**Hand-over after the visit to the municipal purchasing association**

The association buys for some forty towns and wants a four-wheel drive robotic lawn mower for banks round schools, clinics and cemeteries. Crews now mow these with hand machines, and people slip. It will call off about 2,000 a year under one tender. This is a premium machine; safety and upkeep score above price.

**The work**
- Climb, cross and hold on 65% slopes, wet or dry, at 25 m/min or more on the level.
- Turn round without tearing the grass.
- Keep all four wheels on the ground with one of them on a 15 mm root.
- Cut at least 260 mm wide. The height must be set remotely, at least from 30 to 60 mm.
- Run 2.5 hours on a charge at a mean draw of 104 W.
- Stand out in all weathers and be hosed down: IP45.

**What is already there**
- Buried boundary wire.
- Charging stations for 25.9 V lithium-ion batteries, giving 29.4 V at 5 A. Two sprung contacts stand one above the other, 36 mm apart, with their midpoint 137 mm above the ground.
- Shelters over the stations. The mower may be at most 560 mm wide, 560 mm long and 360 mm high.

**Safety**
- The standard for robotic mowers, EN 50636-2-107, applies. Children will be about.
- It must stop and turn away when it touches something on any side.
- A stop control on top, a lift by any part of the body, or a tilt must bring the blade to rest within 2 seconds.

**Handling**
- At most 25 kg, so that two people can lift it over a kerb from any side.
- Crews must be able to change a wheel on site with ordinary hand tools.

**Our side**
We build garden machinery and assemble it by hand. The tooling budget won't carry left-hand and right-hand versions of the larger parts.

## Design

**What the bank asks of the wheels**

I size everything for 25 kg on a 65% slope. That is 33°, so the pull down the bank is 25 × 9.81 × 0.545 = 134 N. Uphill wheels go light, so I let the two downhill ones carry it all: 134 × 0.07 / 2 = 4.7 N m each on a 140 mm tyre. Grip must reach 0.65 of the load on the ground, which leaves nothing for dragging tyres sideways.

That settles the steering. Fixed wheels turn by skidding and would tear the grass. Steering only the front pair leaves the rear pair scrubbing in a turn about the mower's middle. I steer all four by ±90° and put them on a square, 336 mm in track and wheelbase. At 45° every wheel then runs on a circle round the blade's axis, and at 90° the mower moves sideways. Each steering axis passes through the middle of its tyre, so the contact points stay put. Across the slope, with 3° in hand for give in the running gear, the mower tips only if its centre of mass lies above 168 / tan 36° = 231 mm; the battery's top is at 179.

A jointed shaft can't follow a 90° turn, so each wheel gets its own motor and reducer, for the most part inside the tyre. A bought 50 W brushless gearmotor with a 58:1 planetary reducer gives 5.1 N m, 8 at peak. At 68 rpm the mower does 30 m/min. A spring-applied brake in each unit is to hold it on the bank without power; that takes 4.7 / 58 = 0.08 N m at the motor, which its maker must confirm.

For steering I assume a contact patch of 40 mm radius, grip of 0.8 and half the weight on one wheel: ⅔ × 0.8 × 123 × 0.04 = 2.6 N m. A worm gearmotor of 1.8 N m through 21 and 45 teeth gives 3.9, or 3.6 after losses. The worm holds the angle unpowered.

**A blade between four turning tyres**

The steering axes stand 237.6 mm from the blade's axis. I want a 290 mm blade, and its guard reaches 157 mm, which leaves 80. A plain cylindrical tyre, 140 by 88, would sweep √(70² + 44²) = 83 mm and strike the guard. So the tyre is a slice of a ball and sweeps about 71 mm. The leg beside it reaches slightly further, and axle rock and leg drop use up more of the gap, so I'll check it on the first machine.

The blade motor gives 0.45 N m at 3,000 rpm. The blade weighs about 0.3 kg, with an inertia near 0.0022 kg m², so stopping it in 2 s takes 0.0022 × 314 / 2 = 0.35 N m. The motor peaks at 1 N m and brakes by shorting its windings.

For the height I could move the whole body or only the cutter. Moving the body would disturb the charging contacts, so the cutter moves. A stepper with a Tr8 × 2 screw lifts the die-cast motor cup on two 12 mm rods. Its end stops give 25 to 70 mm, and the screw locks itself.

**Roots, and knowing when the mower is lifted**

Four wheels on a rigid frame leave one in the air on a root. Springs would cure that but let the cutting height wander. I let the front axle rock about a 12 mm pin. Pads stop it at 3°, which is 336 × tan 3° = 17.6 mm between left and right. The rear axle is the same casting in the same fork, screwed down on two spacers.

A hood switch alone would miss a lift by the tub. So each leg's bearings sit in a sleeve that slides 5 mm in the axle. Off the ground the leg sinks, its gear leaves a microswitch, and the controller drops the drive relay. The price is that an uphill leg may sink by itself on a steep bank. Over 45% the controller heeds only the other legs, the hood and the tilt sensor. Those alone can miss a lift of the tub's uphill end, so there tilt growing after a leg has sunk drops the relay too. Tests must set the angle; needless stops may follow.

**A hood that is the bumper**

Switch strips along four sides leave gaps at the corners. I float the whole hood on four rubber posts, 8 N/mm together, and let magnets over Hall sensors report any shift. At 0.5 m/s, 25 kg brings 3.1 J, and the posts take only ½ × 8 × 10² = 0.4 J in their first 10 mm. Sideways, polyurethane pads therefore meet the tub's lid after 8 mm. Forward, the skirt's inner lugs meet the tub's nose after 14. By then the posts have taken ½ × 8 × 14² = 0.8 J, which leaves some 2 J to hard plastic, and backward only the rims of the posts' pockets stop the hood. Nose and tail need pads too; they aren't in the model yet. A soft TPU band and a PP skirt take the scrapes. But the skirt ends 169 mm above the ground, and 189 in the middle of each side, and a child's hand can pass under it unfelt. It must reach lower, as far as the standard's probes ask, at some cost in ground clearance, yet clear the steered legs, leave the charging contacts open and let a wheel come off with hand tools.

Four equal handles serve a lift from any side. If two posts carry all 245 N, each sees 123 / 314 = 0.4 MPa. That is tension, and I have no figure for the strength or life of the rubber's bond: the supplier must give both, or straps must back up the posts.

The stop button sits in the lid over display and key. Its magnet holds a sensor in a narrow window, so pressing the button, opening the lid or breaking the lead all drop the relay.

**One tool for every corner**

All corners are the same parts turned round, so nothing is left- or right-handed. That means 8,000 legs, wheels and handles a year and 4,000 axle beams, which pays for moulds and dies. Beams, legs, forks, motor housings and the cup are die-cast A380, machined where bearings, faces and threads need it. The shell is ASA for sunlight, the tub PP-GF30, the handles PA6-GF30. Most mouldings have drafted walls of 2.5 to 3 mm, and edges where mould halves slide shut lean about 3.5°. Flat metal parts are cut by laser, since their outlines don't earn a die.

The rim is PBT-GF30 on the reducer's 12 mm steel hexagon. An M6 screw at 6 N m pulls about 5 kN. On the 46 mm² of plastic over the reducer's shoulder that would be 109 MPa, and the rim would creep. So the hexagon is 11.7 long and the hub 11.4: the washer clamps steel, and the rim keeps 0.3 mm of end play.

**Wet and dry**

Battery and main boards lie between two bulkheads in the tub, under a lid with a 3.5 mm cord seal. The axle troughs outside them drain. Each wheel's cable climbs inside its leg and through the spindle's 13 mm bore, then lies in a loop of a turn and a quarter that winds with the steering. One board in each axle drives its four motors, so only one five-core cable per axle crosses to the tub, by a plug on its lid.

Corners are built first, then the axles. The tub is filled and closed, the axles are screwed on from below, then guard and blade. The hood follows, with its leads plugged in while it is held above the tub, and the handles come last, since two of them cover the hood's screws. The wheels' caps face inboard, so to change a wheel, steer it through 90° until its cap faces away from the tub, turn off and remove the key, then prise off the cap and undo one M6 screw.

**Check against the brief**

- Slope of 65%: the pull of the bank takes 4.7 of 5.1 N m with only two wheels working. Rolling drag comes on top and may need part of the 8 N m peak; how long the motors bear that is to be worked out. Crossing, tipping is met: battery, beams, wheels and their motors all lie below 214 mm, against the 231 allowed. Climbing, the brakes' hold and grip on wet grass are to be tested. If the tyres slip, they need taller knobs than these of 4 mm.
- Speed: met, 30 m/min.
- Turning without tearing: met in geometry, to be tested on soft turf.
- 15 mm root: met, 17.6.
- Cut: met, 290 mm wide and 25 to 70 high, set by motor over the mobile modem.
- Running time: to be tested. A 10 Ah battery would give 25.9 V × 10 Ah / 104 W = 2.5 h, with no reserve for ageing. To last as long when faded to 80%, it needs 104 × 2.5 / (25.9 × 0.8) = 12.5, so it has 13 Ah: 3.2 h when new, 2.6 when faded. Its 28 cells hold at least 3.25 Ah each. They are no larger than cells of 2.5 Ah and about 3 g heavier, 0.1 kg in all. A charge at 5 A takes at least 13 / 5 = 2.6 h instead of 2.
- IP45: to be tested.
- Boundary wire: two coil boards pick it up; range to be tested.
- Charging contacts: height and spacing met. Plates 80 by 21 mm stand 36 apart about 137, and the skirt is cut up to 189 above them. They lie 40 mm inside the bumper, so we must ask the association how far its contacts reach, and docking is to be tested.
- Size: met, 507 by 507 by 325 mm. The lower skirt must stand outside the legs' sweep of 73, with 8 for the hood's travel, 8 for axle rock and 3 for its wall: 2 × (168 + 73 + 8 + 8 + 3) = 520, still within 560. The 20 mm left on each side is for the squeeze of the pads, which are 10 thick.
- Mass: my estimate is 20 kg, though a tally of the pieces, with the 13 Ah battery, comes nearer 22.7. 110 mm more skirt will add about 0.6. That makes 23.3 of the 25 allowed; to be weighed.
- Touch on any side: missed below 169 mm, and below 189 in the middle of each side, until the skirt reaches lower. Above that provided for, to be tested to the standard.
- Stop, lift and tilt, blade at rest in 2 s: provided for, to be tested to the standard.
- Wheel change: to be tried. Hand tools are enough, but the steering needs power to turn the wheel first. With a flat battery or dead steering motor they aren't, and the need is missed: the leg would have to be turned by hand against its locked worm, and the model has no means for that. May that job go to the workshop? No handed parts: met. Price: not costed.

Two weak spots remain. A bump against a thin post may bring the shell near its yield strain at the end of a handle's seat. And I estimate the cutter mounting's lowest modes at 32 to 63 Hz, on both sides of the blade's 50 Hz. Before release the shell must be thickened or rounded there to lower the strain, and the rods or cup stiffened until no mode lies near 50 Hz. Both then go on the first machine's test list.

The lower skirt and the pads for nose and tail aren't in the model that follows. We can't release it to you until they are.

design.py (build123d, millimetres) builds the pieces and their assembly, and ends with product, the parts list, where each made piece names the folder of its shop programs. Its other words: bodies: what moves as one, the first standing still; joins: how the copies of a body hold; joints: a tree, each at 0 in the pose drawn; holds_by: the pair that keeps a setting, or hand, or load; stops: copies that meet at the end of a range; couples: gears, screws, belts and cables; rolls: how it runs on the floor; springs: their two ends; cables: drawn only; order: each copy with the way it comes from, and how far; show: about six seconds of the product at work; along: threaded on before the wire is fixed; yearly: how many are made in a year; spec: the ratings, loads, sizes and flows of such a product; drives: what moves each axis; tools: tool points with their payload; unit: two parts of one bought reducer or screw. Part 1 of 5:

FILE: design.py
"""Four-wheel-driven, four-wheel-steered robot lawn mower. The nose is at -x, the charging contacts at +x."""

from functools import cache
from math import acos, atan2, cos, degrees, hypot, pi, radians, sin, sqrt, tan

from build123d import *


# ---------------------------------------------------------------- axes
HALF_BASE = 168  # from the blade's axis to a steering axis, along and across
TYRE_R = 70
STEER_RANGE = 90
PIVOT_Z, ROCK = 190, 3  # the front axle rocks about x
DROP = 5  # each leg sinks this far when the mower is lifted
CUT, CUT_LOW, CUT_HIGH = 45, 25, 70  # cutting height as drawn, and its range
WALL, THIN = 3, 2.5  # large mouldings, small mouldings
DRAFT, LEAST_DRAFT = 0.75, 0.55
CORNER_R, THIN_CORNER_R, ROOT_R, GROOVE_R = 1.5, 1.2, 0.7, 0.5  # inside corners of large and small mouldings, roots of ribs, floors of the seals' grooves
SHUT_OFF = 3.5  # lean of the edges along which the halves of a mould slide shut
GATE_FLAT = 0.5  # sinks a gate's vestige below a rim that fits into another piece
PILOT = {2.9: 2.3, 3.5: 2.8, 4.2: 3.3}  # cored holes for thread-forming screws
CLEAR = {2.9: 3.3, 3: 3.4, 3.5: 4, 4: 4.5, 4.2: 4.8, 5: 5.5, 6: 6.6}
PITCH = {3: 0.5, 4: 0.7, 5: 0.8, 6: 1}
MAGNET_D, MAGNET_H = 8, 3
BOARD_T = 1.6
PRESS = 0.02  # undersize of a seat in metal

# ---------------------------------------------------------------- hood
HOOD_HALF, HOOD_CORNER, HOOD_BOW = 242, 70, 5000  # plan at the shell's foot: half width, corner radius, radius of the bowed sides
HOOD_FOOT, HOOD_TOP, HOOD_CROWN, HOOD_EDGE, HOOD_LEAN = 219, 310, 4000, 12, 3
FLANGE_HALF, FLANGE_TOP, FLANGE_ROOT_R = 248.5, 222, 1  # the shell's flange under the bumper band
STUD_HALF, STUD_D, STUDS = 245, 4, 64
BAND_TOP, SEAM_Z, BAND_HALF = 226, 197, 253
BAND_CATCH = 0.8  # a bead in the band hooks under the flange
SKIRT_LOW, SKIRT_HALF = 169, 245
ARCH_TOP, ARCH_HALF, ARCH_FOOT_HALF = 189, 118, 140  # cut-outs in the skirt
LUG_Z, LUG_OUT, LUG_ACROSS, LUG_W = 208, 243, (40, 100), 16.5  # skirt screws; the inner lugs pass beside the snout and between the tub's ears
HANDLE_HALF, HANDLE_FRONT, HANDLE_BACK, HANDLE_BACK_HALF, HANDLE_CORNER = 98.5, 240, 145, 78, 41
HANDLE_RAIL, HANDLE_PROUD, HANDLE_LOW, HANDLE_FOOT_R = 15.5, 1.2, 235, 26
LEDGE_Z, JAMB_BACK, JAMB_LEAN = 289, 222, 3  # seats of the handle in the shell
SILL_Z, SILL_SLOPE, SILL_R = 249, 10, 10
BAR_BACK, BAR_FRONT, BAR_RIBS, BAR_RIB_PITCH = 201, 219, 23, 6
PAD_HALF, PAD_TOP = 28.5, 304  # the shell's pad in the handle's back rail
HANDLE_SCREWS = [(43.5, 153, 306.2, 302, LEDGE_Z), (83, 209, 303.2, 302, LEDGE_Z), (69, 230, 246.4, 245.5, HANDLE_LOW)]  # across, outward, top of boss, head, seat
ELECTRODE_PITCH, ELECTRODE_Z = 7, 293
BUFFER_X, BUFFER_Y, BUFFER_Z, BUFFER_D, BUFFER_H = 77.5, 183, 208, 20, 40  # the hood floats on four tall rubber posts, 8 N/mm together
HOOD_FLOAT = 10  # to each side; then the posts lean on the rims of their pockets
BUMP_PAD_SIZE, BUMP_PAD_CORNER, BUMP_PAD_T = (120, 22), 5, 10  # end stops for a bump from the side, met after 8: microcellular polyurethane, 0.35 MPa at 25%
BUMP_MAGNET_Z = 232  # each magnet stands over its sensor, and leaves it when the hood is pushed or lifted

# ---------------------------------------------------------------- console, panel lid and stop button
BEZEL_HALF, BEZEL_CORNER, BEZEL_TOP, PANEL_CROWN = 115, 60, 317, 1500
DIMPLE_OUT, DIMPLE_PITCH, DIMPLE_CORNER, DIMPLE_D, DIMPLE_DEEP = 105, 54, 90, 4, 0.5  # round the bezel
TRAY_HALF, TRAY_CORNER, TRAY_Z = 95, 42, 298.5
TRAY_HINGE_CORNER = 35  # room for the lid's swing
CONSOLE_SEAT, CONSOLE_SCREW_OUT, CONSOLE_SCREW_PITCH = 300, 104, 80
PANEL_HALF, PANEL_CORNER, PANEL_TOP, PANEL_LOW, WAVE_PITCH, WAVE_DEEP = 93, 40, 320.5, 312, 26, 1
PANEL_UNDER = PANEL_TOP - 3.1
TAB_HALF, TAB_OUT = 27, 98
HINGE_X, HINGE_Z, HINGE_Y, HINGE_PIN, HINGE_PIN_L, HINGE_SCREW_X, PANEL_OPEN = -84, 311, 27, 3, 14, -62, 90
HINGE_EAR_R, HINGE_EAR_W, KNUCKLE_R, KNUCKLE_W, KNUCKLE_PITCH = 3, 4.2, 4, 4.5, 9.6
CATCH_X, CATCH_Y, CATCH_Z = 76, 62, 308
STOP_L, STOP_W, STOP_TOP, STOP_LOW, STOP_TRAVEL, STOP_POST_Y = 56, 66, 325, 315.5, 4, 20
STOP_FLOOR = STOP_LOW - STOP_TRAVEL
STOP_MAGNET_Z, STOP_STEM_D, STOP_PLAY = 303, 11.5, 0.4  # the button's greased stem
STOP_SPRING_D, STOP_SPRING_WIRE, STOP_SPRING_FREE, STOP_SPRING_L = 9, 0.6, 18, STOP_TOP - 2 - STOP_FLOOR
DISPLAY_X, DISPLAY_SIZE, LENS_SIZE, PLINTH_H = 52, (56, 84, 8), (66, 94, 1.1), 2  # 3.5 inch touch display on a plinth
WINDOW, WINDOW_CORNER, LENS_CORNER, GASKET_T = (57, 85), 1, 4, 1
TRAY_DRAIN, TRAY_DRAIN_D, CROSS_RIB_X = (76, 80), 5, -28
KEY_SWITCH, KEY_SWITCH_D, KEY_SWITCH_FLATS, KEY_SWITCH_L = (6, -40), 12, 10.6, 17
BOX_X, BOX_SIZE, BOX_CORNER, BOX_LOW, BOX_SCREW_PITCH = 36, (108, 124), 18, 272, (86, 102)  # the console's cover
BOX_GASKET_T, BOX_GASKET_GAP, DRIP_H = 2, 1.4, 5
GROMMETS, GROMMET_Z, GROMMET_HOLE = {"key": 8, "stop": 28, "display": 50}, 282, 10
HALL_SIZE, HALL_PITCH, HALL_GAP, BOSS_HOLE = (24, 40), 32, 5.5, 6.9  # Hall board

# ---------------------------------------------------------------- tub
TUB_LOW, TUB_RIM, TUB_CORNER, TUB_NOOK = 74, 196, 18, 2
REAR_X, REAR_Z, REAR_LEAN = 204, 100, 1.5  # the face that carries the charging contacts
# height, nose's reach and half width, tail's half width, side lobes' reach and half width
TUB_ROWS = [(TUB_LOW, 194, 48, 54, 196, 62), (80, 201, 56, 62, 203, 69), (REAR_Z, 212.5, 72, 76, 211, 80), (122, 220, 79, 79, 215.5, 90),
            (150, 228.2, 84, 82, 216.8, 95), (154, 230.5, 97, 97, 219.1, 96), (164, 232, 103, 103, 219.4, 99.5), (TUB_RIM, 233, 104, 104, 220, 108.5)]
RIB_PITCH, RIB_W, RIB_H, RIB_TOP = 19, 11, 2, 154
SNOUT_HALF, SNOUT_H, SNOUT_LOW = 29, 3, 116  # the smooth panel in the middle of the nose
CHEEK_FROM, CHEEK_TO, CHEEK_LOW, CHEEK_BACK = 62.5, 97.5, 165, 230  # a sunk panel on each side of it
RECESS_R, RECESS_Z = 166, 104  # room for the guard
FLOOR_Z = RECESS_Z + WALL
DRY_X, SADDLE_Z = 104, 167  # bulkheads of the dry box and saddles for the axles
WELL_R, WELL_HOLE_R, WELL_TOP = 52, 46, 144
TUB_EARS = [(115, 0), (115, 64), (115, 128), (115, 195), (60, 226.5), (0, 226.5)]  # one quarter
CORD_X, CORD_Y, CORD_R, CORD_D = 105.3, 218.5, 15, 3.5
TUB_LID_TOP, DOME_X, DOME_Y, DOME_TOP = 228, 96, 82, 263
REBATE_Y, REBATE_Z = 209, 214  # a step in each end of the lid meets the bump pad and clears the shell's bosses
POWER_SOCKETS = {"front axle": (-50, -100, -90), "rear axle": (50, 100, 90), "charge": (72, -112, 0)}  # M12: place, and heading of the angled plug
SIGNAL_SOCKETS = {"rain": (-24, -112), "key": (0, -112), "stop": (24, -112), "display": (48, -112)}  # M8
BREATHER, GLAND_HOLE, SEAL_PAD = (62, -140), 12.3, 0.5
HOLDER_W, HOLDER_H, HOLDER_T, HOLDER_Z, HOLDER_SCREWS = 112, 73, 7, 137, (102, 61)
CONTACT_W, CONTACT_H, CONTACT_T, CONTACT_PITCH, STUD_PITCH, STUD_L = 80, 21, 2, 36, 26, 20
PACK_SIZE, PACK_Y, PACK_PAD = (132, 76, 70), 116, 2  # 7S4P
PAD_SIZE, PAD_CORNER, PAD_T = (120, 70), 5, 3
STRAP_T, STRAP_W, STRAP_FOOT_Z, STRAP_SCREWS = 2, 50, 122, (158, 30)
POWER_SIZE, POWER_Y, POWER_Z, POWER_HOLES = (168, 88), -122, 128, (156, 68)
MAIN_SIZE, MAIN_HOLES, MAIN_GAP = (110, 88), (100, 78), 30
COIL_SIZE, COIL_Y, COIL_Z, COIL_PITCH = (100, 20), 183, 86, 50

# ---------------------------------------------------------------- axles and steering
FORK_Z, FORK_GAP, FORK_EAR, PIVOT_D, PIVOT_L = 157, 54, 6.5, 12, 65
FORK_PITCH, FORK_SHIFT, FORK_SPIGOT_D, FORK_WELL_D = (50, 60), 12, 8, 13  # four feet, whose middle lies inboard of the axle
ROCK_PAD_Y, ROCK_PAD_D, ROCK_PAD_Z, ROCK_GAP = 51, 12, 163, 3
BEAM_HALF, BEAM_END_R, BEAM_WAIST, BEAM_FLARE, BEAM_LOW, BEAM_TOP, BEAM_WALL = 26, 41, 90, 114, 176, 214, 3.5
BUSH_D, BUSH_L = 14, 9
TOWER_LOW, TOWER_FLOOR, TOWER_BORE, SLEEVE_PLAY, SLEEVE_BORE, SLEEVE_EDGE = 167.5, 175, 42, 0.08, 34, 0.3
TOWER_FOOT_D, TOWER_FOOT_LEAN = 43, 25  # the cone round the seal and the bore's floor
VENT_W, VENT_DEEP, VENT_CORNER, VENT_DRAFT = 5, 2.5, 2, 1.5  # a groove down each bore lets the air out from under the sinking sleeve
BEARING_Z, BEARING_D, BEARING_OD, BEARING_W, SEAL_D, SEAL_OD, SEAL_W = TOWER_FLOOR + DROP, 20, 37, 9, 25, 35, 7
SPACER_L = BEAM_TOP - BEARING_Z - 2 * BEARING_W
TOWER_SCREW_R, PLATE_T, PLATE_SCREW_Y = 28, 3, 13
DOWEL_D, DOWEL_L, DOWEL_DEEP, DOWEL_PLAY, DOWEL_SLOT = 4, 10, 8, 0.03, 5
PLATE_TOP = BEAM_TOP + PLATE_T
MODULE, PINION_TEETH, GEAR_TEETH, GEAR_Z, GEAR_W, BACKLASH = 1.5, 21, 45, PLATE_TOP + 3 + DROP, 8, 0.2
PINION_Y = HALF_BASE - MODULE * (PINION_TEETH + GEAR_TEETH) / 2
LIMIT_R, LIMIT_D, LIMIT_H = 25.5, 8, 10  # the steering's hard stop, a spacer under a cap screw
WORM_BOX, WORM_END, WORM_HOLES, WORM_SHAFT, WORM_FLAT, WORM_OUT = (40, 58, 33), 18, (30, 48), 8, 7, 20
WORM_PILOT = 13
SPINDLE_FLANGE_D, SPINDLE_FLANGE_T, SPINDLE_PCD, SPINDLE_BORE, SPINDLE_FLATS, SPINDLE_NECK_Z, SPINDLE_NECK_D, SPINDLE_TOP = 46, 4, 36, 13, 18, 242, 16, 248
ANGLE_SIZE, ANGLE_Y, ANGLE_POSTS, ANGLE_GAP = (64, 25), 142, (27, 134), 25
LIFT_SWITCH, LIFT_SWITCH_SIZE = (-10, 144), (5.8, 12.8, 6.5)
WHEEL_CABLE_D, LOOP_R, LOOP_Z, CLIP_REACH, CLIP_T = 5, 27, 263, 8, 0.8  # the wheel's cable lies in a loop over the spindle
AXLE_SIZE, AXLE_HOLES, AXLE_GAP = (42, 162), (30, 100), 6
COVER_EARS = [(30, 45), (32, 200)]
COVER_MID, COVER_TOP, COVER_GLAND = 241, 271, (-150, 253)

# ---------------------------------------------------------------- legs and wheels; y (z for round pieces) runs outboard from the tyre's middle
LEG_IN, LEG_OUT, LEG_TOP, LEG_UNDER, LEG_HALF, LEG_BEND, LEG_EDGE, LEG_WALL, LEG_CEILING = 47, 69, 160, 145, 26.5, 35, 6, 3, 154
LEG_PAD_Y, LEG_PAD_R, LEG_PAD_T, HOUSING_PCD = 44, 34, 6, 58
LEG_COVER_T, LEG_COVER_SCREW = 2, (14, 120)
LEG_DRAIN_Y, LEG_DRAIN_D = 54, 4
HOUSING_D, HOUSING_END, HOUSING_T, REDUCER_D, REDUCER_L, REDUCER_PCD, REDUCER_BOSS, REDUCER_RATIO = 50, -30, 4, 42, 46, 32, 22, 58
MOTOR_BELL_D, MOTOR_BELL, MOTOR_END, MOTOR_RING = 44.8, 36, 60, 40
HUB_BEARING, HUB_BEARING_OD, HUB_BEARING_W, HUB_SEAL_W = 18, 65, 7, 8  # 6810
HUB_SEAL_OD, TRACK_T, TRACK_W = 68, 0.28, 14  # the seal, and the hard sleeve that it runs on
HUB_SEAT_D = HUB_SEAL_OD - 0.2  # grips the seal, and the tolerance ring round the bearing
WAVE_SQUEEZE, TRACK_GRIP = 0.1, 0.08  # interference of that ring on each of its diameters, and of the sleeve
HEX_AF, HEX_L, HUB_FROM, HUB_TO = 12, 11.7, -34, -46
HUB_FLOAT = 0.3  # end play of the rim between the reducer's shoulder and the wheel's washer
TYRE_HALF, TYRE_WALL, BEAD_R, BEAD_OUT, BEAD_W, KNOB_H, PITCHES = 44, 2.2, 39, 43, 6, 4, 16
BEAD_RIB_R, BEAD_RIB_H = 42.2, 3.4
RIM_FLANGE_R, RING_SCREW_R, CAP_R, CAP_EDGE, CAP_TIP, RING_HOLE_R, WHEEL_WASHER_D = 44, 21, 28, -53, -58, 15, 25

# ---------------------------------------------------------------- cutter
BLADE_D, BLADE_T, BLADE_TIP, BLADE_EDGE, BLADE_BEVEL, BLADE_PILOT, BLADE_PCD = 290, 2, 36, 65, 25, 16, 32
GUARD_R, GUARD_Z, GUARD_TOP, GUARD_TEETH, GUARD_LOW, TOOTH = 157, CUT + 19, CUT + 27, 96, CUT - 4, (5.5, 4.6)
GUARD_HOLE_R, GUARD_CROWN, GUARD_CROWN_R, GUARD_RINGS, GUARD_SPOKES = 47.5, CUT + 32, 120, (82, 102, 120, 139), 24
CARRIER_R, CARRIER_T, GUARD_SCREW_R = 89, 4, (54, 82)  # the plate that carries the guard and cools the motor
CUP_R, CUP_LOW, CUP_FLOOR, CUP_TOP, CUP_LEAN = 34, GUARD_Z, CUT + 26, CUT + 160, 1.9
BLADE_MOTOR_D, BLADE_MOTOR_L, BLADE_MOTOR_PCD, BLADE_SHAFT, HUB_TOP, KEY = 57, 76, 44, 10, CUT + 23, 3
DECK_Z, DECK_T, DECK_SCREWS = 146, 5, [(-45, 45), (52, 46)]
DECK_TOP = DECK_Z + DECK_T
BLADE_RING_D, BLADE_RING_CORD, BLADE_RING_DEEP = 52, 1.5, 1.15  # O-ring under the blade's motor
ROD_X, ROD_Y, ROD_D, ROD_SPIGOT_D, ROD_SPIGOT_L = 22, 60, 12, 8, 4.5
SLIDER_D, SLIDER_L, SLIDER_BUSH_L, SLIDER_PLAY = 14, 55, 12, 0.1  # a plain bush in each end of the cup's two guides
SLIDER_Z = DECK_TOP + CUT - CUT_LOW
ROD_L = SLIDER_L + CUT_HIGH - CUT_LOW
LEAD_X, LEAD, NEMA_HOLES, NUT_PCD, HOME_X = 80, 2, 31, 16, -56
HOME_MAGNET_Z = SLIDER_Z + 13

UP = (Align.CENTER, Align.CENTER, Align.MIN)
DOWN = (Align.CENTER, Align.CENTER, Align.MAX)
SIDES = [Rot(0, 0, turn) for turn in (0, 90, 180, 270)]
FLIP = Rot(180, 0, 0)


# ================================================================ shapes that many pieces use
def slope(angle):
    return tan(radians(angle))


def both(points):
    """Each point and its mirror images in x and y."""
    return sorted({(sx * x + 0, sy * y + 0) for x, y in points for sx in (-1, 1) for sy in (-1, 1)})


def grid(pitches, x=0, y=0):
    return [(x + a, y + b) for a, b in both([(pitches[0] / 2, pitches[1] / 2)])]


def circle_of(radius, count, start=45):
    return [(radius * cos(radians(start + 360 * k / count)), radius * sin(radians(start + 360 * k / count))) for k in range(count)]


def outline(*corners):
    """A polygon; a third number rounds that corner."""
    points = [c[:2] for c in corners]
    area = sum(a[0] * b[1] - a[1] * b[0] for a, b in zip(points, points[1:] + points[:1]))
    with BuildSketch() as sketch:
        Polygon(*(points if area > 0 else points[::-1]), align=None)
        for corner in corners:
            if len(corner) > 2:
                fillet(sketch.vertices().sort_by_distance((*corner[:2], 0))[0], corner[2])
    return sketch.face()


def oblong(length, width, radius=0, x=0, y=0):
    with BuildSketch() as sketch:
        with Locations((x, y)):
            RectangleRounded(length, width, radius) if radius else Rectangle(length, width)
    return sketch.face()


def prism(face, z0, z1, draft=0):
    """The face at z0, drawn to z1 and narrowing by the draft."""
    block = Solid.extrude(face.moved(Pos(0, 0, z0)), (0, 0, z1 - z0))
    if not draft:
        return block
    sides = [f for f in block.faces() if abs(f.normal_at().Z) < 0.5]
    return block.draft(sides, Plane((0, 0, z0), z_dir=(0, 0, z1 - z0)), draft)


def along_x(face, half):
    """A y-z profile, drawn to both sides."""
    return Solid.extrude(Plane.YZ.offset(-half) * face, (2 * half, 0, 0))


def along_y(face, y0, y1):
    """An x-z profile."""
    return Solid.extrude(Plane.XZ.offset(-y0) * face, (0, y1 - y0, 0))


def turned(*corners):
    """A radius-height profile, revolved about z."""
    return Solid.revolve(Plane.XZ * outline(*corners), 360, Axis.Z)


def pins(points, z0, z1, d, draft=0):
    """Round posts or holes, d across at z1 and widening by the draft towards z0."""
    height, planes = abs(z1 - z0), [Plane((x, y, z0), z_dir=(0, 0, z1 - z0)) for x, y in points]
    return [Solid.make_cone(d / 2 + height * slope(draft), d / 2, height, p) if draft else Solid.make_cylinder(d / 2, height, p) for p in planes]


def cored(points, mouth, floor, d):
    """Moulded holes, d across half-way down, with the least draft."""
    return pins(points, mouth, floor, d - abs(floor - mouth) * slope(LEAST_DRAFT), LEAST_DRAFT)


def web(a, b, z0, z1, thick=1.6, draft=LEAST_DRAFT):
    """A drafted rib from a to b, rooted at z0, this thick at its free edge z1."""
    root = thick / 2 + abs(z1 - z0) * slope(draft)
    run = Vector(*b) - Vector(*a)
    return prism(oblong(run.length, 2 * root), z0, z1, draft).moved(Location((Vector(*a) + Vector(*b)) / 2, (0, 0, 1), -run.get_signed_angle(Vector(1, 0, 0), Vector(0, 0, 1))))


def ball(top, radius):
    """A large sphere, whose top crowns a cover."""
    return Solid.make_sphere(radius).moved(Pos(0, 0, top - radius) * Rot(0, 90, 0))


def crowned(face, low, top, crown, edge, draft):
    """A drafted block with a spherical top and a rounded edge."""
    with BuildPart() as block:
        add(prism(face, low, top + 2, draft))
        add(ball(top, crown), mode=Mode.INTERSECT)
        if edge:
            fillet(block.faces().filter_by(GeomType.SPHERE).edges(), edge)
    return block.solid()


def rounded_block(face, z0, z1, edge, draft):
    """A drafted block whose edge at z1 is rounded."""
    with BuildPart() as block:
        add(prism(face, z0, z1, draft))
        fillet(block.edges().group_by(Axis.Z)[-1 if z1 > z0 else 0], edge)
    return block.solid()


def inside_corners(shape, where=lambda middle: True):
    """The edges along which two faces meet in a sharp inside corner; where picks among them by their middles."""
    met, corners = {}, ShapeList()
    for face in shape.faces():
        for edge in face.edges():
            middle = edge @ 0.5
            normal = face.normal_at(middle)
            if edge in met and met[edge].cross(normal).dot(edge % 0.5) > 0.4 and where(middle):
                corners.append(edge)
            met[edge] = normal
    return corners


def level(z):
    """Picks the corners at one height."""
    return lambda middle: abs(middle.Z - z) < 0.01


def placed(places, shapes):
    return [shape.moved(place) for place in places for shape in shapes]


def cord(face, d):
    """A round cord laid along the face's edge."""
    path = face.outer_wire()
    with BuildPart() as ring:
        with BuildSketch(Plane(path @ 0, z_dir=path % 0)):
            Circle(d / 2)
        sweep(path=path)
    return ring.part


# ================================================================ hood
def hood_plan(half):
    """The hood's outline, or one parallel to it."""
    side, corner = HOOD_BOW + half - HOOD_HALF, HOOD_CORNER + half - HOOD_HALF
    behind = side - half
    tip = (sqrt(2 * side**2 - behind**2) - behind) / 2
    with BuildSketch() as plan:
        with BuildLine():
            for x, y in ((1, 0), (0, 1), (-1, 0), (0, -1)):
                ThreePointArc((tip * (x + y), tip * (y - x)), (half * x, half * y), (tip * (x - y), tip * (y + x)))
        make_face()
        fillet(plan.vertices(), corner)
    return plan.face()


def hood_ring(*corners):
    """A profile of half widths and heights, run round the hood."""
    profile, arcs = outline(*[(c[0] - HOOD_HALF, *c[1:]) for c in corners]), []
    for edge in hood_plan(HOOD_HALF).edges():
        start = min((edge @ 0, edge @ 1), key=lambda p: p.cross(edge @ 0.5).Z < 0)
        out = (start - edge.arc_center).normalized()
        section = Plane(start, out, out.cross(Vector(0, 0, 1))) * profile
        arcs.append(Solid.revolve(section, degrees(edge.length / edge.radius), Axis(edge.arc_center, (0, 0, 1))))
    return arcs[0].fuse(*arcs[1:], tol=1e-4).solid()


@cache
def hood_skin(grow, low=HOOD_FOOT):
    half = HOOD_HALF + grow + (HOOD_FOOT - low) * slope(HOOD_LEAN)
    return crowned(hood_plan(half), low, HOOD_TOP + grow, HOOD_CROWN + grow, HOOD_EDGE + grow, HOOD_LEAN)


def handle_plan(grow):
    """The handle's outline from above, on the +y side."""
    splay = (HANDLE_HALF - HANDLE_BACK_HALF) / (HANDLE_FRONT - HANDLE_BACK)
    back, front = HANDLE_BACK - grow, HANDLE_FRONT + 60
    near, far = (HANDLE_HALF + grow * hypot(1, splay) + (y - HANDLE_FRONT) * splay for y in (back, front))
    return outline((-near, back, HANDLE_CORNER + grow), (near, back, HANDLE_CORNER + grow), (far, front), (-far, front))


def round_floor(block, radius):
    """Rounds the floor of a pocket that is open to +y."""
    floor = block.faces().sort_by(Axis.Z)[0]
    return block.fillet(radius, floor.edges().sort_by(Axis.Y)[:-1])


@cache
def handle_seat(grow):
    """The rebate in which a handle lies, in the shell's top and down its side."""
    pocket = round_floor(prism(handle_plan(grow), HOOD_TOP + 5, HANDLE_LOW - grow, DRAFT), HANDLE_FOOT_R + grow)
    back, ledge = JAMB_BACK - grow, LEDGE_Z - grow
    step = outline((0, 200), (back + (SILL_Z - 200) * slope(JAMB_LEAN), 200), (back + (SILL_Z - ledge) * slope(JAMB_LEAN), ledge), (0, ledge))
    return pocket.cut(along_x(step, 150)).solid()


@cache
def handle_recess(grow):
    """The room for the fingers, with a floor that drains outward."""
    block = prism(handle_plan(grow - HANDLE_RAIL), HOOD_TOP + 6, 220, DRAFT)
    floor = Plane((0, JAMB_BACK, SILL_Z - grow), z_dir=(0, slope(SILL_SLOPE), 1))
    return round_floor(block.split(floor, Keep.TOP), SILL_R + grow)


def handle_pad(grow):
    """The shell's pad behind each recess, which carries the electrodes."""
    low, top, width = LEDGE_Z - 8, PAD_TOP + grow, 2 * (PAD_HALF + grow)
    return prism(oblong(width + 2, 24 + 2 * grow, 0, 0, HANDLE_BACK + 15.5), low, top, 1) & prism(oblong(width, 40, 0, 0, HANDLE_BACK + 15.5), low, top, SHUT_OFF)


def tray_plan(grow):
    half, front, back = TRAY_HALF + grow, TRAY_CORNER + grow, TRAY_HINGE_CORNER + grow
    return outline((half, half, front), (-half, half, back), (-half, -half, back), (half, -half, front))


def console_sink(grow):
    return prism(oblong(2 * (BEZEL_HALF - 5 + grow), 2 * (BEZEL_HALF - 5 + grow), BEZEL_CORNER - 5 + grow), HOOD_TOP + 2, CONSOLE_SEAT - grow, 2)


def round_hood(points):
    """Points of the +y side, repeated on all four."""
    return [tuple((side * Pos(x, y)).position)[:2] for side in SIDES for x, y in points]


CONSOLE_SCREWS = round_hood([(-CONSOLE_SCREW_PITCH / 2, CONSOLE_SCREW_OUT), (CONSOLE_SCREW_PITCH / 2, CONSOLE_SCREW_OUT)])
LUG_POINTS = [(s * x, LUG_OUT - x**2 / (2 * HOOD_BOW)) for x in LUG_ACROSS for s in (-1, 1)]
BUFFERS = both([(BUFFER_X, BUFFER_Y)])
BUMP_SENSORS = both([(0, BUFFER_Y)])
ELECTRODE_OUT = HANDLE_BACK + HANDLE_RAIL + (HOOD_TOP + 6 - ELECTRODE_Z) * slope(DRAFT)
ELECTRODES = [SIDES[k] * Pos(s * ELECTRODE_PITCH / 2, ELECTRODE_OUT, ELECTRODE_Z) * Rot(DRAFT - 90, 0, 0) for k in (1, 3) for s in (-1, 1)]


def stud_points():
    side = hood_plan(STUD_HALF).outer_wire()
    start = side.param_at_point((0, STUD_HALF))
    return [tuple(side @ ((start + (k + 0.5) / STUDS) % 1))[:2] for k in range(STUDS)]


def shell_pocket(wall):
    """All that a handle and its recess take out of the hood, grown by a wall."""
    with BuildPart() as pocket:
        add(handle_seat(0.3 + wall))
        add(handle_pad(-wall), mode=Mode.SUBTRACT)
        add(handle_recess(wall))
    return pocket.solid()


@cache
def shell_room(wall=WALL):
    with BuildPart() as room:
        add(hood_skin(-wall, HOOD_FOOT - 1))
        add([console_sink(wall), *placed(SIDES, [shell_pocket(wall)])], mode=Mode.SUBTRACT)
    return room.solid()


def shell_moulding():
    seat = BUFFER_Z + BUFFER_H
    by_pad = lambda p: level(LEDGE_Z - 0.3)(p) and min(abs(p.X), abs(p.Y)) < PAD_HALF + 1  # the handle closes round the pad's foot
    with BuildPart() as shell:
        add(hood_skin(0))
        add([console_sink(0), *placed(SIDES, [shell_pocket(0)])], mode=Mode.SUBTRACT)
        add(prism(hood_plan(FLANGE_HALF), HOOD_FOOT, FLANGE_TOP))
        add(shell_room(), mode=Mode.SUBTRACT)
        fillet(inside_corners(shell.part, level(FLANGE_TOP)), FLANGE_ROOT_R)
        fillet(inside_corners(shell.part, lambda p: not by_pad(p)), CORNER_R)
        add(prism(tray_plan(3.5), 290, HOOD_TOP), mode=Mode.SUBTRACT)
        add(pins(stud_points(), FLANGE_TOP - 1, BAND_TOP + 0.5, STUD_D, DRAFT))
        add(pins(round_hood(LUG_POINTS), HOOD_FOOT + 1, LUG_Z, 6, DRAFT))  # bosses for the skirt
        add(cored(round_hood(LUG_POINTS), LUG_Z, HOOD_FOOT, PILOT[2.9]), mode=Mode.SUBTRACT)
        for x, y, _, _, z in HANDLE_SCREWS:
            add(pins(round_hood([(-x, y), (x, y)]), z - 1, z - 14, 7, DRAFT))
            add(cored(round_hood([(-x, y), (x, y)]), z + 1, z - 12.5, PILOT[3.5]), mode=Mode.SUBTRACT)
        add(pins(BUFFERS, LEDGE_Z - 1, seat, 16, DRAFT))  # wells for the buffers' screws, under the side handles
        add(placed([SIDES[0], SIDES[2]], [handle_recess(0)]), mode=Mode.SUBTRACT)
        add(pins(BUFFERS, LEDGE_Z + 1, seat + WALL, 11, DRAFT) + pins(BUFFERS, seat, seat + WALL, CLEAR[6]), mode=Mode.SUBTRACT)
        for at in BUMP_SENSORS:  # holders of the bump magnets
            floor = SILL_Z + (JAMB_BACK - abs(at[1])) * slope(SILL_SLOPE)
            add(pins([at], floor - 1.6, BUMP_MAGNET_Z, MAGNET_D + 3.5, DRAFT))
            add(pins([at], BUMP_MAGNET_Z, BUMP_MAGNET_Z + MAGNET_H, MAGNET_D + 0.1) + pins([at], BUMP_MAGNET_Z, floor - 4, 5, DRAFT), mode=Mode.SUBTRACT)
        add(pins(CONSOLE_SCREWS, 290, HOOD_TOP, CLEAR[2.9]), mode=Mode.SUBTRACT)
    return shell.part


def make_shell():
    with BuildPart() as shell:
        add(shell_moulding())
        with Locations(*ELECTRODES):
            Cylinder(3.2 / 2, 10, mode=Mode.SUBTRACT)
    return shell.part


def handle_bar(inset):
    return along_x(outline((BAR_BACK - 0.3 + inset, LEDGE_Z + 1 - inset), (BAR_FRONT + 0.3 - inset, LEDGE_Z + 1 - inset), (BAR_FRONT - inset, 315), (BAR_BACK + inset, 315)), HANDLE_HALF - 16 - 3 * inset)


def make_handle():
    floor = handle_seat(0.25)
    under_skin = lambda p: hood_skin(HANDLE_PROUD - THIN, HOOD_FOOT - 1).shell().distance_to(p) < 0.01
    with BuildPart() as under:
        add(hood_skin(HANDLE_PROUD - THIN, HOOD_FOOT - 1))
        add(handle_recess(THIN), mode=Mode.SUBTRACT)
    with BuildPart() as grip:
        add(handle_bar(0))
        add(hood_skin(HANDLE_PROUD), mode=Mode.INTERSECT)
        fillet(grip.edges().filter_by(lambda e: e.length > 100 and e.center().Z > 300), 2.5)
    with BuildPart() as channel:
        add(handle_bar(THIN))
        add(hood_skin(HANDLE_PROUD - THIN, HOOD_FOOT - 1), mode=Mode.INTERSECT)
        add([web((k * 4 * BAR_RIB_PITCH, 195), (k * 4 * BAR_RIB_PITCH, 225), 306, LEDGE_Z + 2, 1.3) for k in range(-2, 3)], mode=Mode.SUBTRACT)
    with BuildPart() as handle:
        add(hood_skin(HANDLE_PROUD))
        add(handle_seat(0), mode=Mode.INTERSECT)
        add(handle_recess(0), mode=Mode.SUBTRACT)
        add(grip.part)
        add([under.part, channel.part], mode=Mode.SUBTRACT)
        fillet(inside_corners(handle.part, under_skin), ROOT_R)
        add(pins([((k - BAR_RIBS // 2) * BAR_RIB_PITCH, BAR_BACK + 0.3) for k in range(BAR_RIBS)], LEDGE_Z + 1, 302, 3, 1))  # finger ribs
        add(handle_pad(0.3), mode=Mode.SUBTRACT)
        for x, y, top, head, seat in HANDLE_SCREWS:
            points = [(-x, y), (x, y)]
            add(pins(points, top, head - 2.5, 11.2, DRAFT) + [post & floor for post in pins(points, head - 2, seat - 1, 7.5, DRAFT)])
            add(pins(points, head + 8, head, 7.2, 1) + cored(points, seat - 1, head, CLEAR[3.5]), mode=Mode.SUBTRACT)
    return handle.part


def make_bumper_band():
    inner, catch = BAND_HALF - WALL, FLANGE_HALF - BAND_CATCH
    bead = [(inner - 1.1, HOOD_FOOT - 0.15), (catch, HOOD_FOOT - 0.15), (catch + 0.05, HOOD_FOOT - 0.9), (inner - 0.6, HOOD_FOOT - 3.5)]
    with BuildPart() as band:
        add(hood_ring((HOOD_HALF + 0.2, FLANGE_TOP, FLANGE_ROOT_R - 0.2), (inner - 1.2, FLANGE_TOP), *bead, (inner, SEAM_Z), (BAND_HALF, SEAM_Z), (BAND_HALF - 0.4, 214, 30), (BAND_HALF - 2.2, BAND_TOP, 4.2), (HOOD_HALF, BAND_TOP)))
        add(pins(stud_points(), FLANGE_TOP - 1, BAND_TOP + 1, STUD_D - 0.2, DRAFT), mode=Mode.SUBTRACT)
    return band.part


SKIRT_INSIDE = [(BAND_HALF - WALL + 0.4, SEAM_Z), (BAND_HALF - WALL - 0.6, 182.6, 27), (SKIRT_HALF - 1.5, SKIRT_LOW)]


def skirt_arches():
    arch = outline((-ARCH_FOOT_HALF - 1, SKIRT_LOW - 1), (ARCH_FOOT_HALF + 1, SKIRT_LOW - 1), (ARCH_HALF, ARCH_TOP, 14), (-ARCH_HALF, ARCH_TOP, 14))
    return placed(SIDES, [along_y(arch, 200, 260)])


def make_bumper_skirt():
    top, inner = BAND_HALF + 0.7, BAND_HALF - WALL
    with BuildPart() as skirt:
        add(hood_ring(*SKIRT_INSIDE, (SKIRT_HALF + 1, SKIRT_LOW), (SKIRT_HALF + 2.4, SKIRT_LOW + 1), (top - 1.2, 182, 30), (top, SEAM_Z)))
        for x, y in LUG_POINTS:  # lugs that reach up inside the band
            wall, low, step = y + inner - LUG_OUT, ARCH_TOP - 1, SEAM_Z - 1.5
            lug = outline((wall + 1.5, low), (wall + 1.5, step), (wall - 0.5, step), (wall - 1, LUG_Z), (y - 4.5, LUG_Z), (y - 4.5, LUG_Z - THIN), (wall - 3.3, LUG_Z - THIN), (wall - 2.9, step - 0.5),
                          (wall - 0.5, step - 2.5), (wall - 0.4, low))
            add(placed([side * Pos(x, 0) for side in SIDES], [along_x(lug, LUG_W) & prism(oblong(LUG_W, 40, 0, 0, y), low, LUG_Z + 1, SHUT_OFF)]))
        add(skirt_arches() + pins(round_hood(LUG_POINTS), LUG_Z - 4, LUG_Z + 1, CLEAR[2.9]), mode=Mode.SUBTRACT)
    return skirt.part


def make_bump_pad():
    with BuildPart() as pad:  # it bends to the shell's bowed wall as it is glued on
        with BuildSketch():
            RectangleRounded(*BUMP_PAD_SIZE, BUMP_PAD_CORNER)
        extrude(amount=BUMP_PAD_T)
    return pad.part


# ================================================================ console
def square(half, corner):
    return oblong(2 * half, 2 * half, corner)


TRAY_LOW = TRAY_Z - THIN
PLINTH_TOP, HALL_Z, BOX_TOP = TRAY_Z + PLINTH_H, TRAY_LOW - HALL_GAP, TRAY_LOW - BOX_GASKET_GAP
BOX_SCREWS = grid(BOX_SCREW_PITCH, BOX_X)
GROMMET_PLACES = {name: Pos(x, (BOX_TOP - GROMMET_Z) * slope(1) - BOX_SIZE[1] / 2, GROMMET_Z) * Rot(91, 0, 0) for name, x in GROMMETS.items()}
KNUCKLES = [s * HINGE_Y + t * KNUCKLE_PITCH / 2 for s in (-1, 1) for t in (-1, 1)]
CATCHES = [(CATCH_X, -CATCH_Y), (CATCH_X, CATCH_Y)]
HINGE_SCREWS = [(HINGE_SCREW_X, -HINGE_Y), (HINGE_SCREW_X, HINGE_Y)]
STOP_POSTS = both([(0, STOP_POST_Y)])


def hall_screws(x, y):
    return [(x, y - HALL_PITCH / 2), (x, y + HALL_PITCH / 2)]


def console_tray(grow):
    return rounded_block(tray_plan(grow), BEZEL_TOP + 2, TRAY_Z - grow, THIN_CORNER_R + grow, DRAFT)


def finger_notch(grow):
    return prism(oblong(26 + 2 * grow, 2 * TAB_HALF + 7 + 2 * grow, 6 + grow, TAB_OUT - 7.5), BEZEL_TOP, PANEL_LOW - 1 - grow, 3)


def bezel_dimples():
    """Three on each side and one in each corner; the finger notch takes the place of one."""
    points = round_hood([(k * DIMPLE_PITCH, DIMPLE_OUT) for k in (-1, 0, 1)] + [(DIMPLE_CORNER, DIMPLE_CORNER)])
    crown = lambda x, y: BEZEL_TOP - (x * x + y * y) / (2 * PANEL_CROWN)
    return [dimple for x, y in points if x < TAB_OUT or abs(y) > TAB_HALF for dimple in pins([(x, y)], crown(x, y) + 1, crown(x, y) - DIMPLE_DEEP, DIMPLE_D, 45)]


def box_plan(grow):
    return oblong(BOX_SIZE[0] + 2 * grow, BOX_SIZE[1] + 2 * grow, BOX_CORNER + grow, BOX_X)


def key_switch_section(play=0):
    with BuildSketch() as section:
        Circle((KEY_SWITCH_D + play) / 2)
        Rectangle(KEY_SWITCH_FLATS + play, 2 * KEY_SWITCH_D, mode=Mode.INTERSECT)
    return section.face()


def make_console():
    with BuildPart() as hollow:
        add(crowned(square(BEZEL_HALF - THIN, BEZEL_CORNER - THIN), 304, BEZEL_TOP - THIN, PANEL_CROWN - THIN, ROOT_R, 3))
        add(pins(CONSOLE_SCREWS, BEZEL_TOP, 303, 6.1, DRAFT), mode=Mode.SUBTRACT)
        add(finger_notch(THIN), mode=Mode.SUBTRACT)
    with BuildPart() as console:
        add(crowned(square(BEZEL_HALF, BEZEL_CORNER), 305, BEZEL_TOP, PANEL_CROWN, 2, 3))
        add(ball(HOOD_TOP + 0.1, HOOD_CROWN), mode=Mode.SUBTRACT)
        add(hollow.part, mode=Mode.SUBTRACT)
        add(console_tray(THIN) & ball(BEZEL_TOP - 1, PANEL_CROWN))
        add(console_tray(0), mode=Mode.SUBTRACT)
        fillet(inside_corners(console.part), THIN_CORNER_R)
        add([finger_notch(0), *bezel_dimples()], mode=Mode.SUBTRACT)
        add(pins(CONSOLE_SCREWS, 310, CONSOLE_SEAT, 6, DRAFT))
        add(cored(CONSOLE_SCREWS, CONSOLE_SEAT, CONSOLE_SEAT + 9, PILOT[2.9]), mode=Mode.SUBTRACT)
        add(prism(oblong(LENS_SIZE[0] + 0.6, LENS_SIZE[1] + 0.6, LENS_CORNER + 0.3, DISPLAY_X), TRAY_Z - 1, PLINTH_TOP, 3))  # holds the glass above the water in the tray
        add(pins(both([TRAY_DRAIN]), TRAY_LOW + 1, TRAY_LOW - DRIP_H, TRAY_DRAIN_D + 3.4, DRAFT))  # spouts of the drains
        add(prism(box_plan(3), TRAY_LOW + 1, TRAY_LOW - DRIP_H, 1) - prism(box_plan(1.2), TRAY_LOW - DRIP_H, TRAY_LOW + 1, 1))  # sheds water over the cover's seam
        add([prism(oblong(WINDOW[0] + 0.2, WINDOW[1] + 0.2, WINDOW_CORNER, DISPLAY_X), TRAY_LOW, PLINTH_TOP, 1), prism(key_switch_section(0.2).moved(Pos(*KEY_SWITCH)), TRAY_LOW, TRAY_Z),
             *cored(both([TRAY_DRAIN]), TRAY_LOW - DRIP_H, TRAY_Z, TRAY_DRAIN_D)], mode=Mode.SUBTRACT)
        for points, z, deep in ((BOX_SCREWS, BOX_LOW + THIN, BOSS_HOLE + 1), (hall_screws(0, 0), HALL_Z, BOSS_HOLE)):
            add(pins(points, TRAY_LOW + 1, z, 5.8, DRAFT))
            add(cored(points, z, z + deep, PILOT[2.9]), mode=Mode.SUBTRACT)
        ribs = [((-TRAY_HALF - 1, y), (CROSS_RIB_X, y)) for y in (-HINGE_Y - 6, HINGE_Y + 6)] + [((CROSS_RIB_X, -TRAY_HALF - 1), (CROSS_RIB_X, TRAY_HALF + 1))]
        add([web(a, b, TRAY_LOW + 2, TRAY_LOW - 11, 1.8) for a, b in ribs])  # carry the open lid's hinge
        fillet(inside_corners(console.part, lambda p: p.Z < TRAY_Z - 1 and not box_plan(2).is_inside((p.X, p.Y))), ROOT_R)  # the gasket's seat stays flat
        add(pins(CATCHES, TRAY_Z - 1, CATCH_Z, MAGNET_D + 3.5, DRAFT))  # the lid rests on these
        add(pins(CATCHES, CATCH_Z, CATCH_Z - MAGNET_H - 0.2, MAGNET_D + 0.1) + pins(CATCHES, CATCH_Z, TRAY_Z, 6, DRAFT), mode=Mode.SUBTRACT)
        add(pins(HINGE_SCREWS, TRAY_LOW, TRAY_Z, CLEAR[2.9]), mode=Mode.SUBTRACT)
    return console.part


def make_display_gasket():
    with BuildPart() as gasket:  # foam tape that bonds the display's lens to its plinth
        with BuildSketch():
            RectangleRounded(*LENS_SIZE[:2], LENS_CORNER)
            RectangleRounded(*WINDOW, WINDOW_CORNER, mode=Mode.SUBTRACT)
        extrude(amount=GASKET_T)
    return gasket.part


def console_cover_body(wall):
    return rounded_block(box_plan(-wall), BOX_TOP, BOX_LOW + wall, 3.2 - wall, 1)


def console_cover_moulding():
    with BuildPart() as cover:  # shuts in the display, the key switch and the stop button's board
        add(console_cover_body(0))
        add([console_cover_body(THIN), *pins(BOX_SCREWS, BOX_LOW, BOX_LOW + THIN, CLEAR[2.9])], mode=Mode.SUBTRACT)
    return cover.part


def make_console_cover():
    with BuildPart() as cover:
        add(console_cover_moulding())
        with Locations(*GROMMET_PLACES.values()):
            Cylinder(GROMMET_HOLE / 2, 8, mode=Mode.SUBTRACT)
    return cover.part


BOX_GASKET = [(BOX_SIZE[0] + 2 * grow, BOX_SIZE[1] + 2 * grow, BOX_CORNER + grow) for grow in (0.8, -0.8 - THIN)]


def make_console_gasket():
    with BuildPart() as gasket:
        with BuildSketch():
            RectangleRounded(*BOX_GASKET[0])
            RectangleRounded(*BOX_GASKET[1], mode=Mode.SUBTRACT)
        extrude(amount=BOX_GASKET_T)
    return gasket.part


def hinge_holes(d):
    return [Solid.make_cylinder(d / 2, HINGE_PIN_L + 2, Plane((HINGE_X, y - HINGE_PIN_L / 2 - 1, HINGE_Z), z_dir=(0, 1, 0))) for y in (-HINGE_Y, HINGE_Y)]


def hinge_notches(grow=0):
    """Room in the lid's rim for the hinge block's ears and for the hinge's drill."""
    ears = [prism(oblong(8, HINGE_EAR_W + 0.7 + 2 * grow, 0, HINGE_X - 8, s * HINGE_Y), PANEL_LOW - 1, 314.3 + grow, 2) for s in (-1, 1)]
    return ears + [prism(oblong(4.6 + 2 * grow, 16, 0, HINGE_X, s * 76), PANEL_LOW - 1, HINGE_Z + 1.9 + grow, 2) for s in (-1, 1)]


def knuckle(y):
    """An ear of the lid, with a heel to the rim and a rib to the button's pocket."""
    back, low, front = HINGE_X - KNUCKLE_R, HINGE_Z - KNUCKLE_R, HINGE_X + 12
    profile = outline((1 - PANEL_HALF, PANEL_TOP), (1 - PANEL_HALF, PANEL_LOW), (back, PANEL_LOW), (back, low, KNUCKLE_R - 0.1), (front, low), (front + 0.3, PANEL_TOP))
    with BuildPart() as ear:
        add(along_y(profile, y - KNUCKLE_W, y + KNUCKLE_W))
        add(web((-PANEL_HALF, y), (front + 2, y), PANEL_TOP, low - 1, KNUCKLE_W - 0.1), mode=Mode.INTERSECT)
        add(web((HINGE_X, y), (3 - STOP_L / 2, y), PANEL_TOP, low + 0.3, 2.2))
        add(ball(PANEL_TOP - 2.2, PANEL_CROWN), mode=Mode.INTERSECT)
    return ear.solid()


def stop_stem(grow):
    return pins([(0, 0)], STOP_TOP - 1, STOP_MAGNET_Z, STOP_STEM_D + grow, LEAST_DRAFT)


def stop_pocket(grow):
    return prism(oblong(STOP_L + 1.2 + 2 * grow, STOP_W + 1.2 + 2 * grow, 6.6 + grow), STOP_TOP, STOP_FLOOR - grow, DRAFT)

def panel_lid_moulding():
    xs, centre = [k * WAVE_PITCH / 4 for k in range(-16, 17)], Vector(0, 0, PANEL_UNDER - PANEL_CROWN)
    with BuildSketch() as waves:
        with BuildLine():
            crest = Spline([(x, sqrt(PANEL_CROWN**2 - x * x) - 0.15 - WAVE_DEEP * sin(pi * x / WAVE_PITCH) ** 2) for x in xs])
            Polyline(crest @ 1, (xs[-1], PANEL_CROWN + 5), (xs[0], PANEL_CROWN + 5), crest @ 0)
        make_face()
    with BuildPart() as lid:
        add(crowned(square(PANEL_HALF, PANEL_CORNER), PANEL_LOW, PANEL_TOP, PANEL_CROWN, 2.5, 2))
        add(Solid.revolve(waves.face(), 10, Axis.X).moved(Pos(0, 0, PANEL_TOP - PANEL_CROWN) * Rot(85, 0, 0)), mode=Mode.SUBTRACT)
        add(rounded_block(oblong(16, 2 * TAB_HALF, 4, TAB_OUT - 8), PANEL_LOW, PANEL_LOW + 3, 1, 2))
        add(crowned(square(PANEL_HALF - THIN, PANEL_CORNER - THIN), PANEL_LOW - 1, PANEL_UNDER, PANEL_CROWN, 0, 2), mode=Mode.SUBTRACT)
        add([stop_pocket(2) & ball(PANEL_TOP - 2, PANEL_CROWN), *map(knuckle, KNUCKLES)])
        fillet(inside_corners(lid.part, lambda p: abs((p - centre).length - PANEL_CROWN) < 0.01), ROOT_R)
        add(stop_pocket(0), mode=Mode.SUBTRACT)
        fillet(inside_corners(lid.part, lambda p: level(STOP_FLOOR)(p) and abs(p.X) < STOP_L), 0.5)  # clear of the pressed button
        add([sleeve for z in (STOP_MAGNET_Z, STOP_TOP - 2.3 - STOP_TRAVEL) for sleeve in pins([(0, 0)], STOP_FLOOR - 1, z, STOP_STEM_D + 4, DRAFT)])  # guides the button's stem
        add(pins(STOP_POSTS, 300, STOP_LOW, 7) + stop_stem(STOP_PLAY), mode=Mode.SUBTRACT)
        add(hinge_notches(), mode=Mode.SUBTRACT)
        add(pins(CATCHES, 315, CATCH_Z, MAGNET_D + 3.5, DRAFT))
        add(pins(CATCHES, CATCH_Z, CATCH_Z + MAGNET_H + 0.2, MAGNET_D + 0.1) + pins(CATCHES, CATCH_Z, 314, 6, DRAFT), mode=Mode.SUBTRACT)
    return lid.part


def make_panel_lid():
    with BuildPart() as lid:
        add(panel_lid_moulding())
        add(hinge_holes(HINGE_PIN + 0.2), mode=Mode.SUBTRACT)
    return lid.part


def hinge_block_moulding():
    back, front, half, top = HINGE_X - 4, HINGE_SCREW_X + 4.5, HINGE_Y + 9, TRAY_Z + 9
    buffer = HINGE_X - (PANEL_LOW - HINGE_Z) + 1.5
    with BuildPart() as ears:
        add([prism(oblong(2 * HINGE_EAR_R + 0.3, HINGE_EAR_W, 0, HINGE_X, y), TRAY_Z + 1, HINGE_Z + HINGE_EAR_R, DRAFT) for y in (-HINGE_Y, HINGE_Y)])
        fillet(ears.edges().filter_by(Axis.Y).group_by(Axis.Z)[-1], HINGE_EAR_R - 0.2)
    with BuildPart() as block:
        add(prism(oblong(front - back, 2 * half, 1.5, (front + back) / 2), TRAY_Z, TRAY_Z + THIN, DRAFT))
        add(ears.part)
        add(web((buffer, 1 - half), (buffer, half - 1), TRAY_Z + 1, HINGE_Z - 6, 2.9))  # the open lid's rim lands on this wall
        add([web((HINGE_X, y), (x - 1, y), TRAY_Z + 1, top - 0.5, 3) for x, y in HINGE_SCREWS])
        add(pins(HINGE_SCREWS, TRAY_Z + 1, top, 6, DRAFT))
        fillet(inside_corners(block.part, level(TRAY_Z + THIN)), ROOT_R)
        add(cored(HINGE_SCREWS, TRAY_Z, top - 1, PILOT[2.9]), mode=Mode.SUBTRACT)
    return block.part


def make_hinge_block():
    with BuildPart() as block:
        add(hinge_block_moulding())
        add(hinge_holes(HINGE_PIN), mode=Mode.SUBTRACT)
    return block.part


STOP_UNDER = STOP_FLOOR - 2


def make_stop_button():
    with BuildPart() as button:
        add(rounded_block(oblong(STOP_L, STOP_W, 6), STOP_LOW, STOP_TOP, 2.8, 1.5))
        add(rounded_block(oblong(STOP_L - 4, STOP_W - 4, 4), STOP_LOW, STOP_TOP - 2, 1, 1.5), mode=Mode.SUBTRACT)
        add(pins(STOP_POSTS, STOP_TOP - 1, STOP_UNDER, 6.2, DRAFT) + stop_stem(0))
        add(cored(STOP_POSTS, STOP_UNDER, STOP_TOP - 2, PILOT[2.9]), mode=Mode.SUBTRACT)
        add(pins([(0, 0)], STOP_MAGNET_Z, STOP_MAGNET_Z + MAGNET_H, MAGNET_D + 0.1) + pins([(0, 0)], STOP_MAGNET_Z, STOP_TOP - 2, 6.6, LEAST_DRAFT), mode=Mode.SUBTRACT)
    return button.part


def tube(outer, inner, length):
    with BuildPart() as ring:
        Cylinder(outer / 2, length, align=UP)
        Cylinder(inner / 2, length, align=UP, mode=Mode.SUBTRACT)
    return ring.part


def make_stop_spring():
    return tube(STOP_SPRING_D, STOP_SPRING_D - 2 * STOP_SPRING_WIRE, STOP_SPRING_L)


# ================================================================ tub
def rear_face(z):
    return REAR_X + (z - REAR_Z) * slope(REAR_LEAN) - max(REAR_Z - z, 0) * 0.3 - max(TUB_ROWS[1][0] - z, 0) * 0.6


def tub_rows(wall):
    """The tub's sections, or those of the room inside a wall."""
    rows = [(z, nose, nose_half, rear_face(z), tail_half, side, side_half) for z, nose, nose_half, tail_half, side, side_half in TUB_ROWS]
    if not wall:
        return rows
    inner = []
    for k, row in enumerate(rows):
        near = [rows[i : i + 2] for i in (k - 1, k) if 0 <= i < len(rows) - 1]
        lean = [sum(min((b[i] - a[i]) / (b[0] - a[0]), 1) for a, b in near) / len(near) for i in range(1, 7)]
        z = row[0] + wall * (1, 0.5, 0, 0, 0.7, 0.7, 0.2, 1)[k]
        inner.append((z, *(v - wall * (hypot(1, s) if 1 < k else 0.7 + 0.3 * k) for v, s in zip(row[1:], lean))))
    return inner


def tub_body(wall, sides=True):
    """The cross of four lobes, or only its long bar."""
    sections, r = [], TUB_CORNER - wall
    for z, nose, nose_half, tail, tail_half, side, side_half in tub_rows(wall):
        half = [(tail, tail_half, r), (side_half, tail_half, TUB_NOOK + wall), (side_half, side, r), (-side_half, side, r), (-side_half, nose_half, TUB_NOOK + wall), (-nose, nose_half, r)]
        half = half if sides else [(tail, tail_half, r), (60, tail_half), (-60, nose_half), (-nose, nose_half, r)]
        sections.append(outline(*half, *[(c[0], -c[1], *c[2:]) for c in half[::-1]]).outer_wire().moved(Pos(0, 0, z)))
    return Solid.make_loft(sections, ruled=True)


def tub_rib(reach, across, low, top=RIB_TOP, width=RIB_W, proud=RIB_H, root=-1, back=0):
    """One rib up a lobe's sloping face, which runs out under a step or goes on to the rim; reach picks the lobe's column in the rows. By a corner it reaches back to the wall."""
    rows = [(r[0], r[reach]) for r in TUB_ROWS]
    out = lambda z: next(a + (b - a) * (z - za) / (zb - za) for (za, a), (zb, b) in zip(rows, rows[1:]) if z <= zb)
    heights = [low - 2, low + 2, *[z for z, _ in rows if low + 4 < z <= top]]
    sections = []
    for z in heights:
        foot, tip, half = out(z) + root, out(z) + (proud if low < z < top or z == TUB_RIM else root + 0.8), width / 2
        flank = [(half - 1.5, tip), (half + 0.7, foot)] + ([(half + 0.7 + back / 4, foot - back)] if back else [])
        sections.append(Wire.make_polygon([(across - x, y, z) for x, y in flank] + [(across + x, y, z) for x, y in flank[::-1]]))
    return Solid.make_loft(sections, ruled=True)


def snout(wall=0):
    """The nose's raised panel, or the hollow behind it."""
    return tub_rib(1, 0, SNOUT_LOW + wall, TUB_RIM, 2 * (SNOUT_HALF - 2 - wall), SNOUT_H - wall, -1 - 1.5 * wall).moved(SIDES[1])


def cheeks(grow=0):
    """The nose's two sunk panels; they are open upward, so that the mould's core forms them."""
    top, low, near, far, back = TUB_RIM + 5, CHEEK_LOW - grow, CHEEK_FROM - grow, CHEEK_TO + grow, grow - CHEEK_BACK
    splay = (top - low) * slope(SHUT_OFF)
    depth = along_y(outline((-250, low - 1), (back - 0.2, low - 1), (back + 0.2, top), (-250 - splay, top)), -120, 120)
    return [along_x(outline((s * (near - splay), top), (s * near, low, 4 + grow), (s * far, low, 10 + grow), (s * (far + splay), top)), 260) & depth for s in (-1, 1)]


def behind_cheeks(wall):
    return [web((-CHEEK_BACK - 2, s * (CHEEK_FROM - 2)), (-CHEEK_BACK - 2, s * (CHEEK_TO + 8)), RIB_TOP - 8, TUB_RIM + 5, 2 * wall + 3.6) for s in (-1, 1)]


def guard_recess(wall):
    return turned((0, 60), (RECESS_R + 1 + wall, 60), (RECESS_R - 0.5 + wall, RECESS_Z + wall, 3 + wall), (WELL_R + wall, RECESS_Z + wall, CORNER_R + WALL - wall),
                  (WELL_R - 0.6 + wall, WELL_TOP - WALL + wall, CORNER_R + wall), (0, WELL_TOP - WALL + wall)).moved(Rot(0, 0, 45))


FORK_SCREWS = [p for s in (-1, 1) for p in grid(FORK_PITCH, s * (HALF_BASE - FORK_SHIFT))]
DECK_POINTS = [(x, s * y) for x, y in DECK_SCREWS for s in (-1, 1)]
COIL_SCREWS = both([(COIL_PITCH / 2, COIL_Y)])
HOLDER = Pos(rear_face(HOLDER_Z), 0, HOLDER_Z) * Rot(0, 90 + REAR_LEAN, 0) * Rot(0, 0, 90)
CONTACTS = [(0, -CONTACT_PITCH / 2), (0, CONTACT_PITCH / 2)]
CONTACT_STUDS = both([(0, STUD_PITCH / 2)])
DRAINS = [(-184, 0), (182, 0)]


def pedestals(wall):
    """Hollow cones that carry the forks and let their screws in from below."""
    return pins(FORK_SCREWS, 60, FORK_Z - WALL + wall, FORK_WELL_D + 2 * wall, DRAFT)


@cache
def tub_room(wall=WALL):
    dry = along_y(outline((-DRY_X - WALL + wall + 1.2, 60), (DRY_X + WALL - wall - 1.2, 60), (DRY_X + WALL - wall + 0.2, 205), (-DRY_X - WALL + wall - 0.2, 205)), -250, 250)
    bulkheads = along_y(outline((-DRY_X - wall - 0.9, 60), (DRY_X + wall + 0.9, 60), (DRY_X + wall - 0.5, 205), (-DRY_X - wall + 0.5, 205)), -250, 250)
    with BuildPart() as room:
        add([tub_body(wall) & dry, tub_body(wall, sides=False) - bulkheads, snout(wall)])
        add([guard_recess(wall), *pedestals(wall), *behind_cheeks(wall)], mode=Mode.SUBTRACT)
    return room.part


def saddles(grow=0):
    near, far, low = DRY_X + 16 - grow, 213 + grow, SADDLE_Z - grow
    notch = outline((near, TUB_RIM + 5), (near + 2, low, 4), (far - 2, low, 4), (far, TUB_RIM + 5))
    across = [prism(oblong(200, 50 + 2 * grow, 0, HALF_BASE, s * 100), TUB_RIM + 5, low - 1, SHUT_OFF) for s in (-1, 1)]
    return placed([SIDES[0], SIDES[2]], [along_y(notch, -130, 130) & side for side in across])


def ear_root(x, y, reach, aside=0):
    """A point so far from one of the lid's screws towards the wall, and so far along it."""
    return (x - reach * x / abs(x), y + aside) if abs(x) > CORD_X else (x + aside, y - reach * y / abs(y))
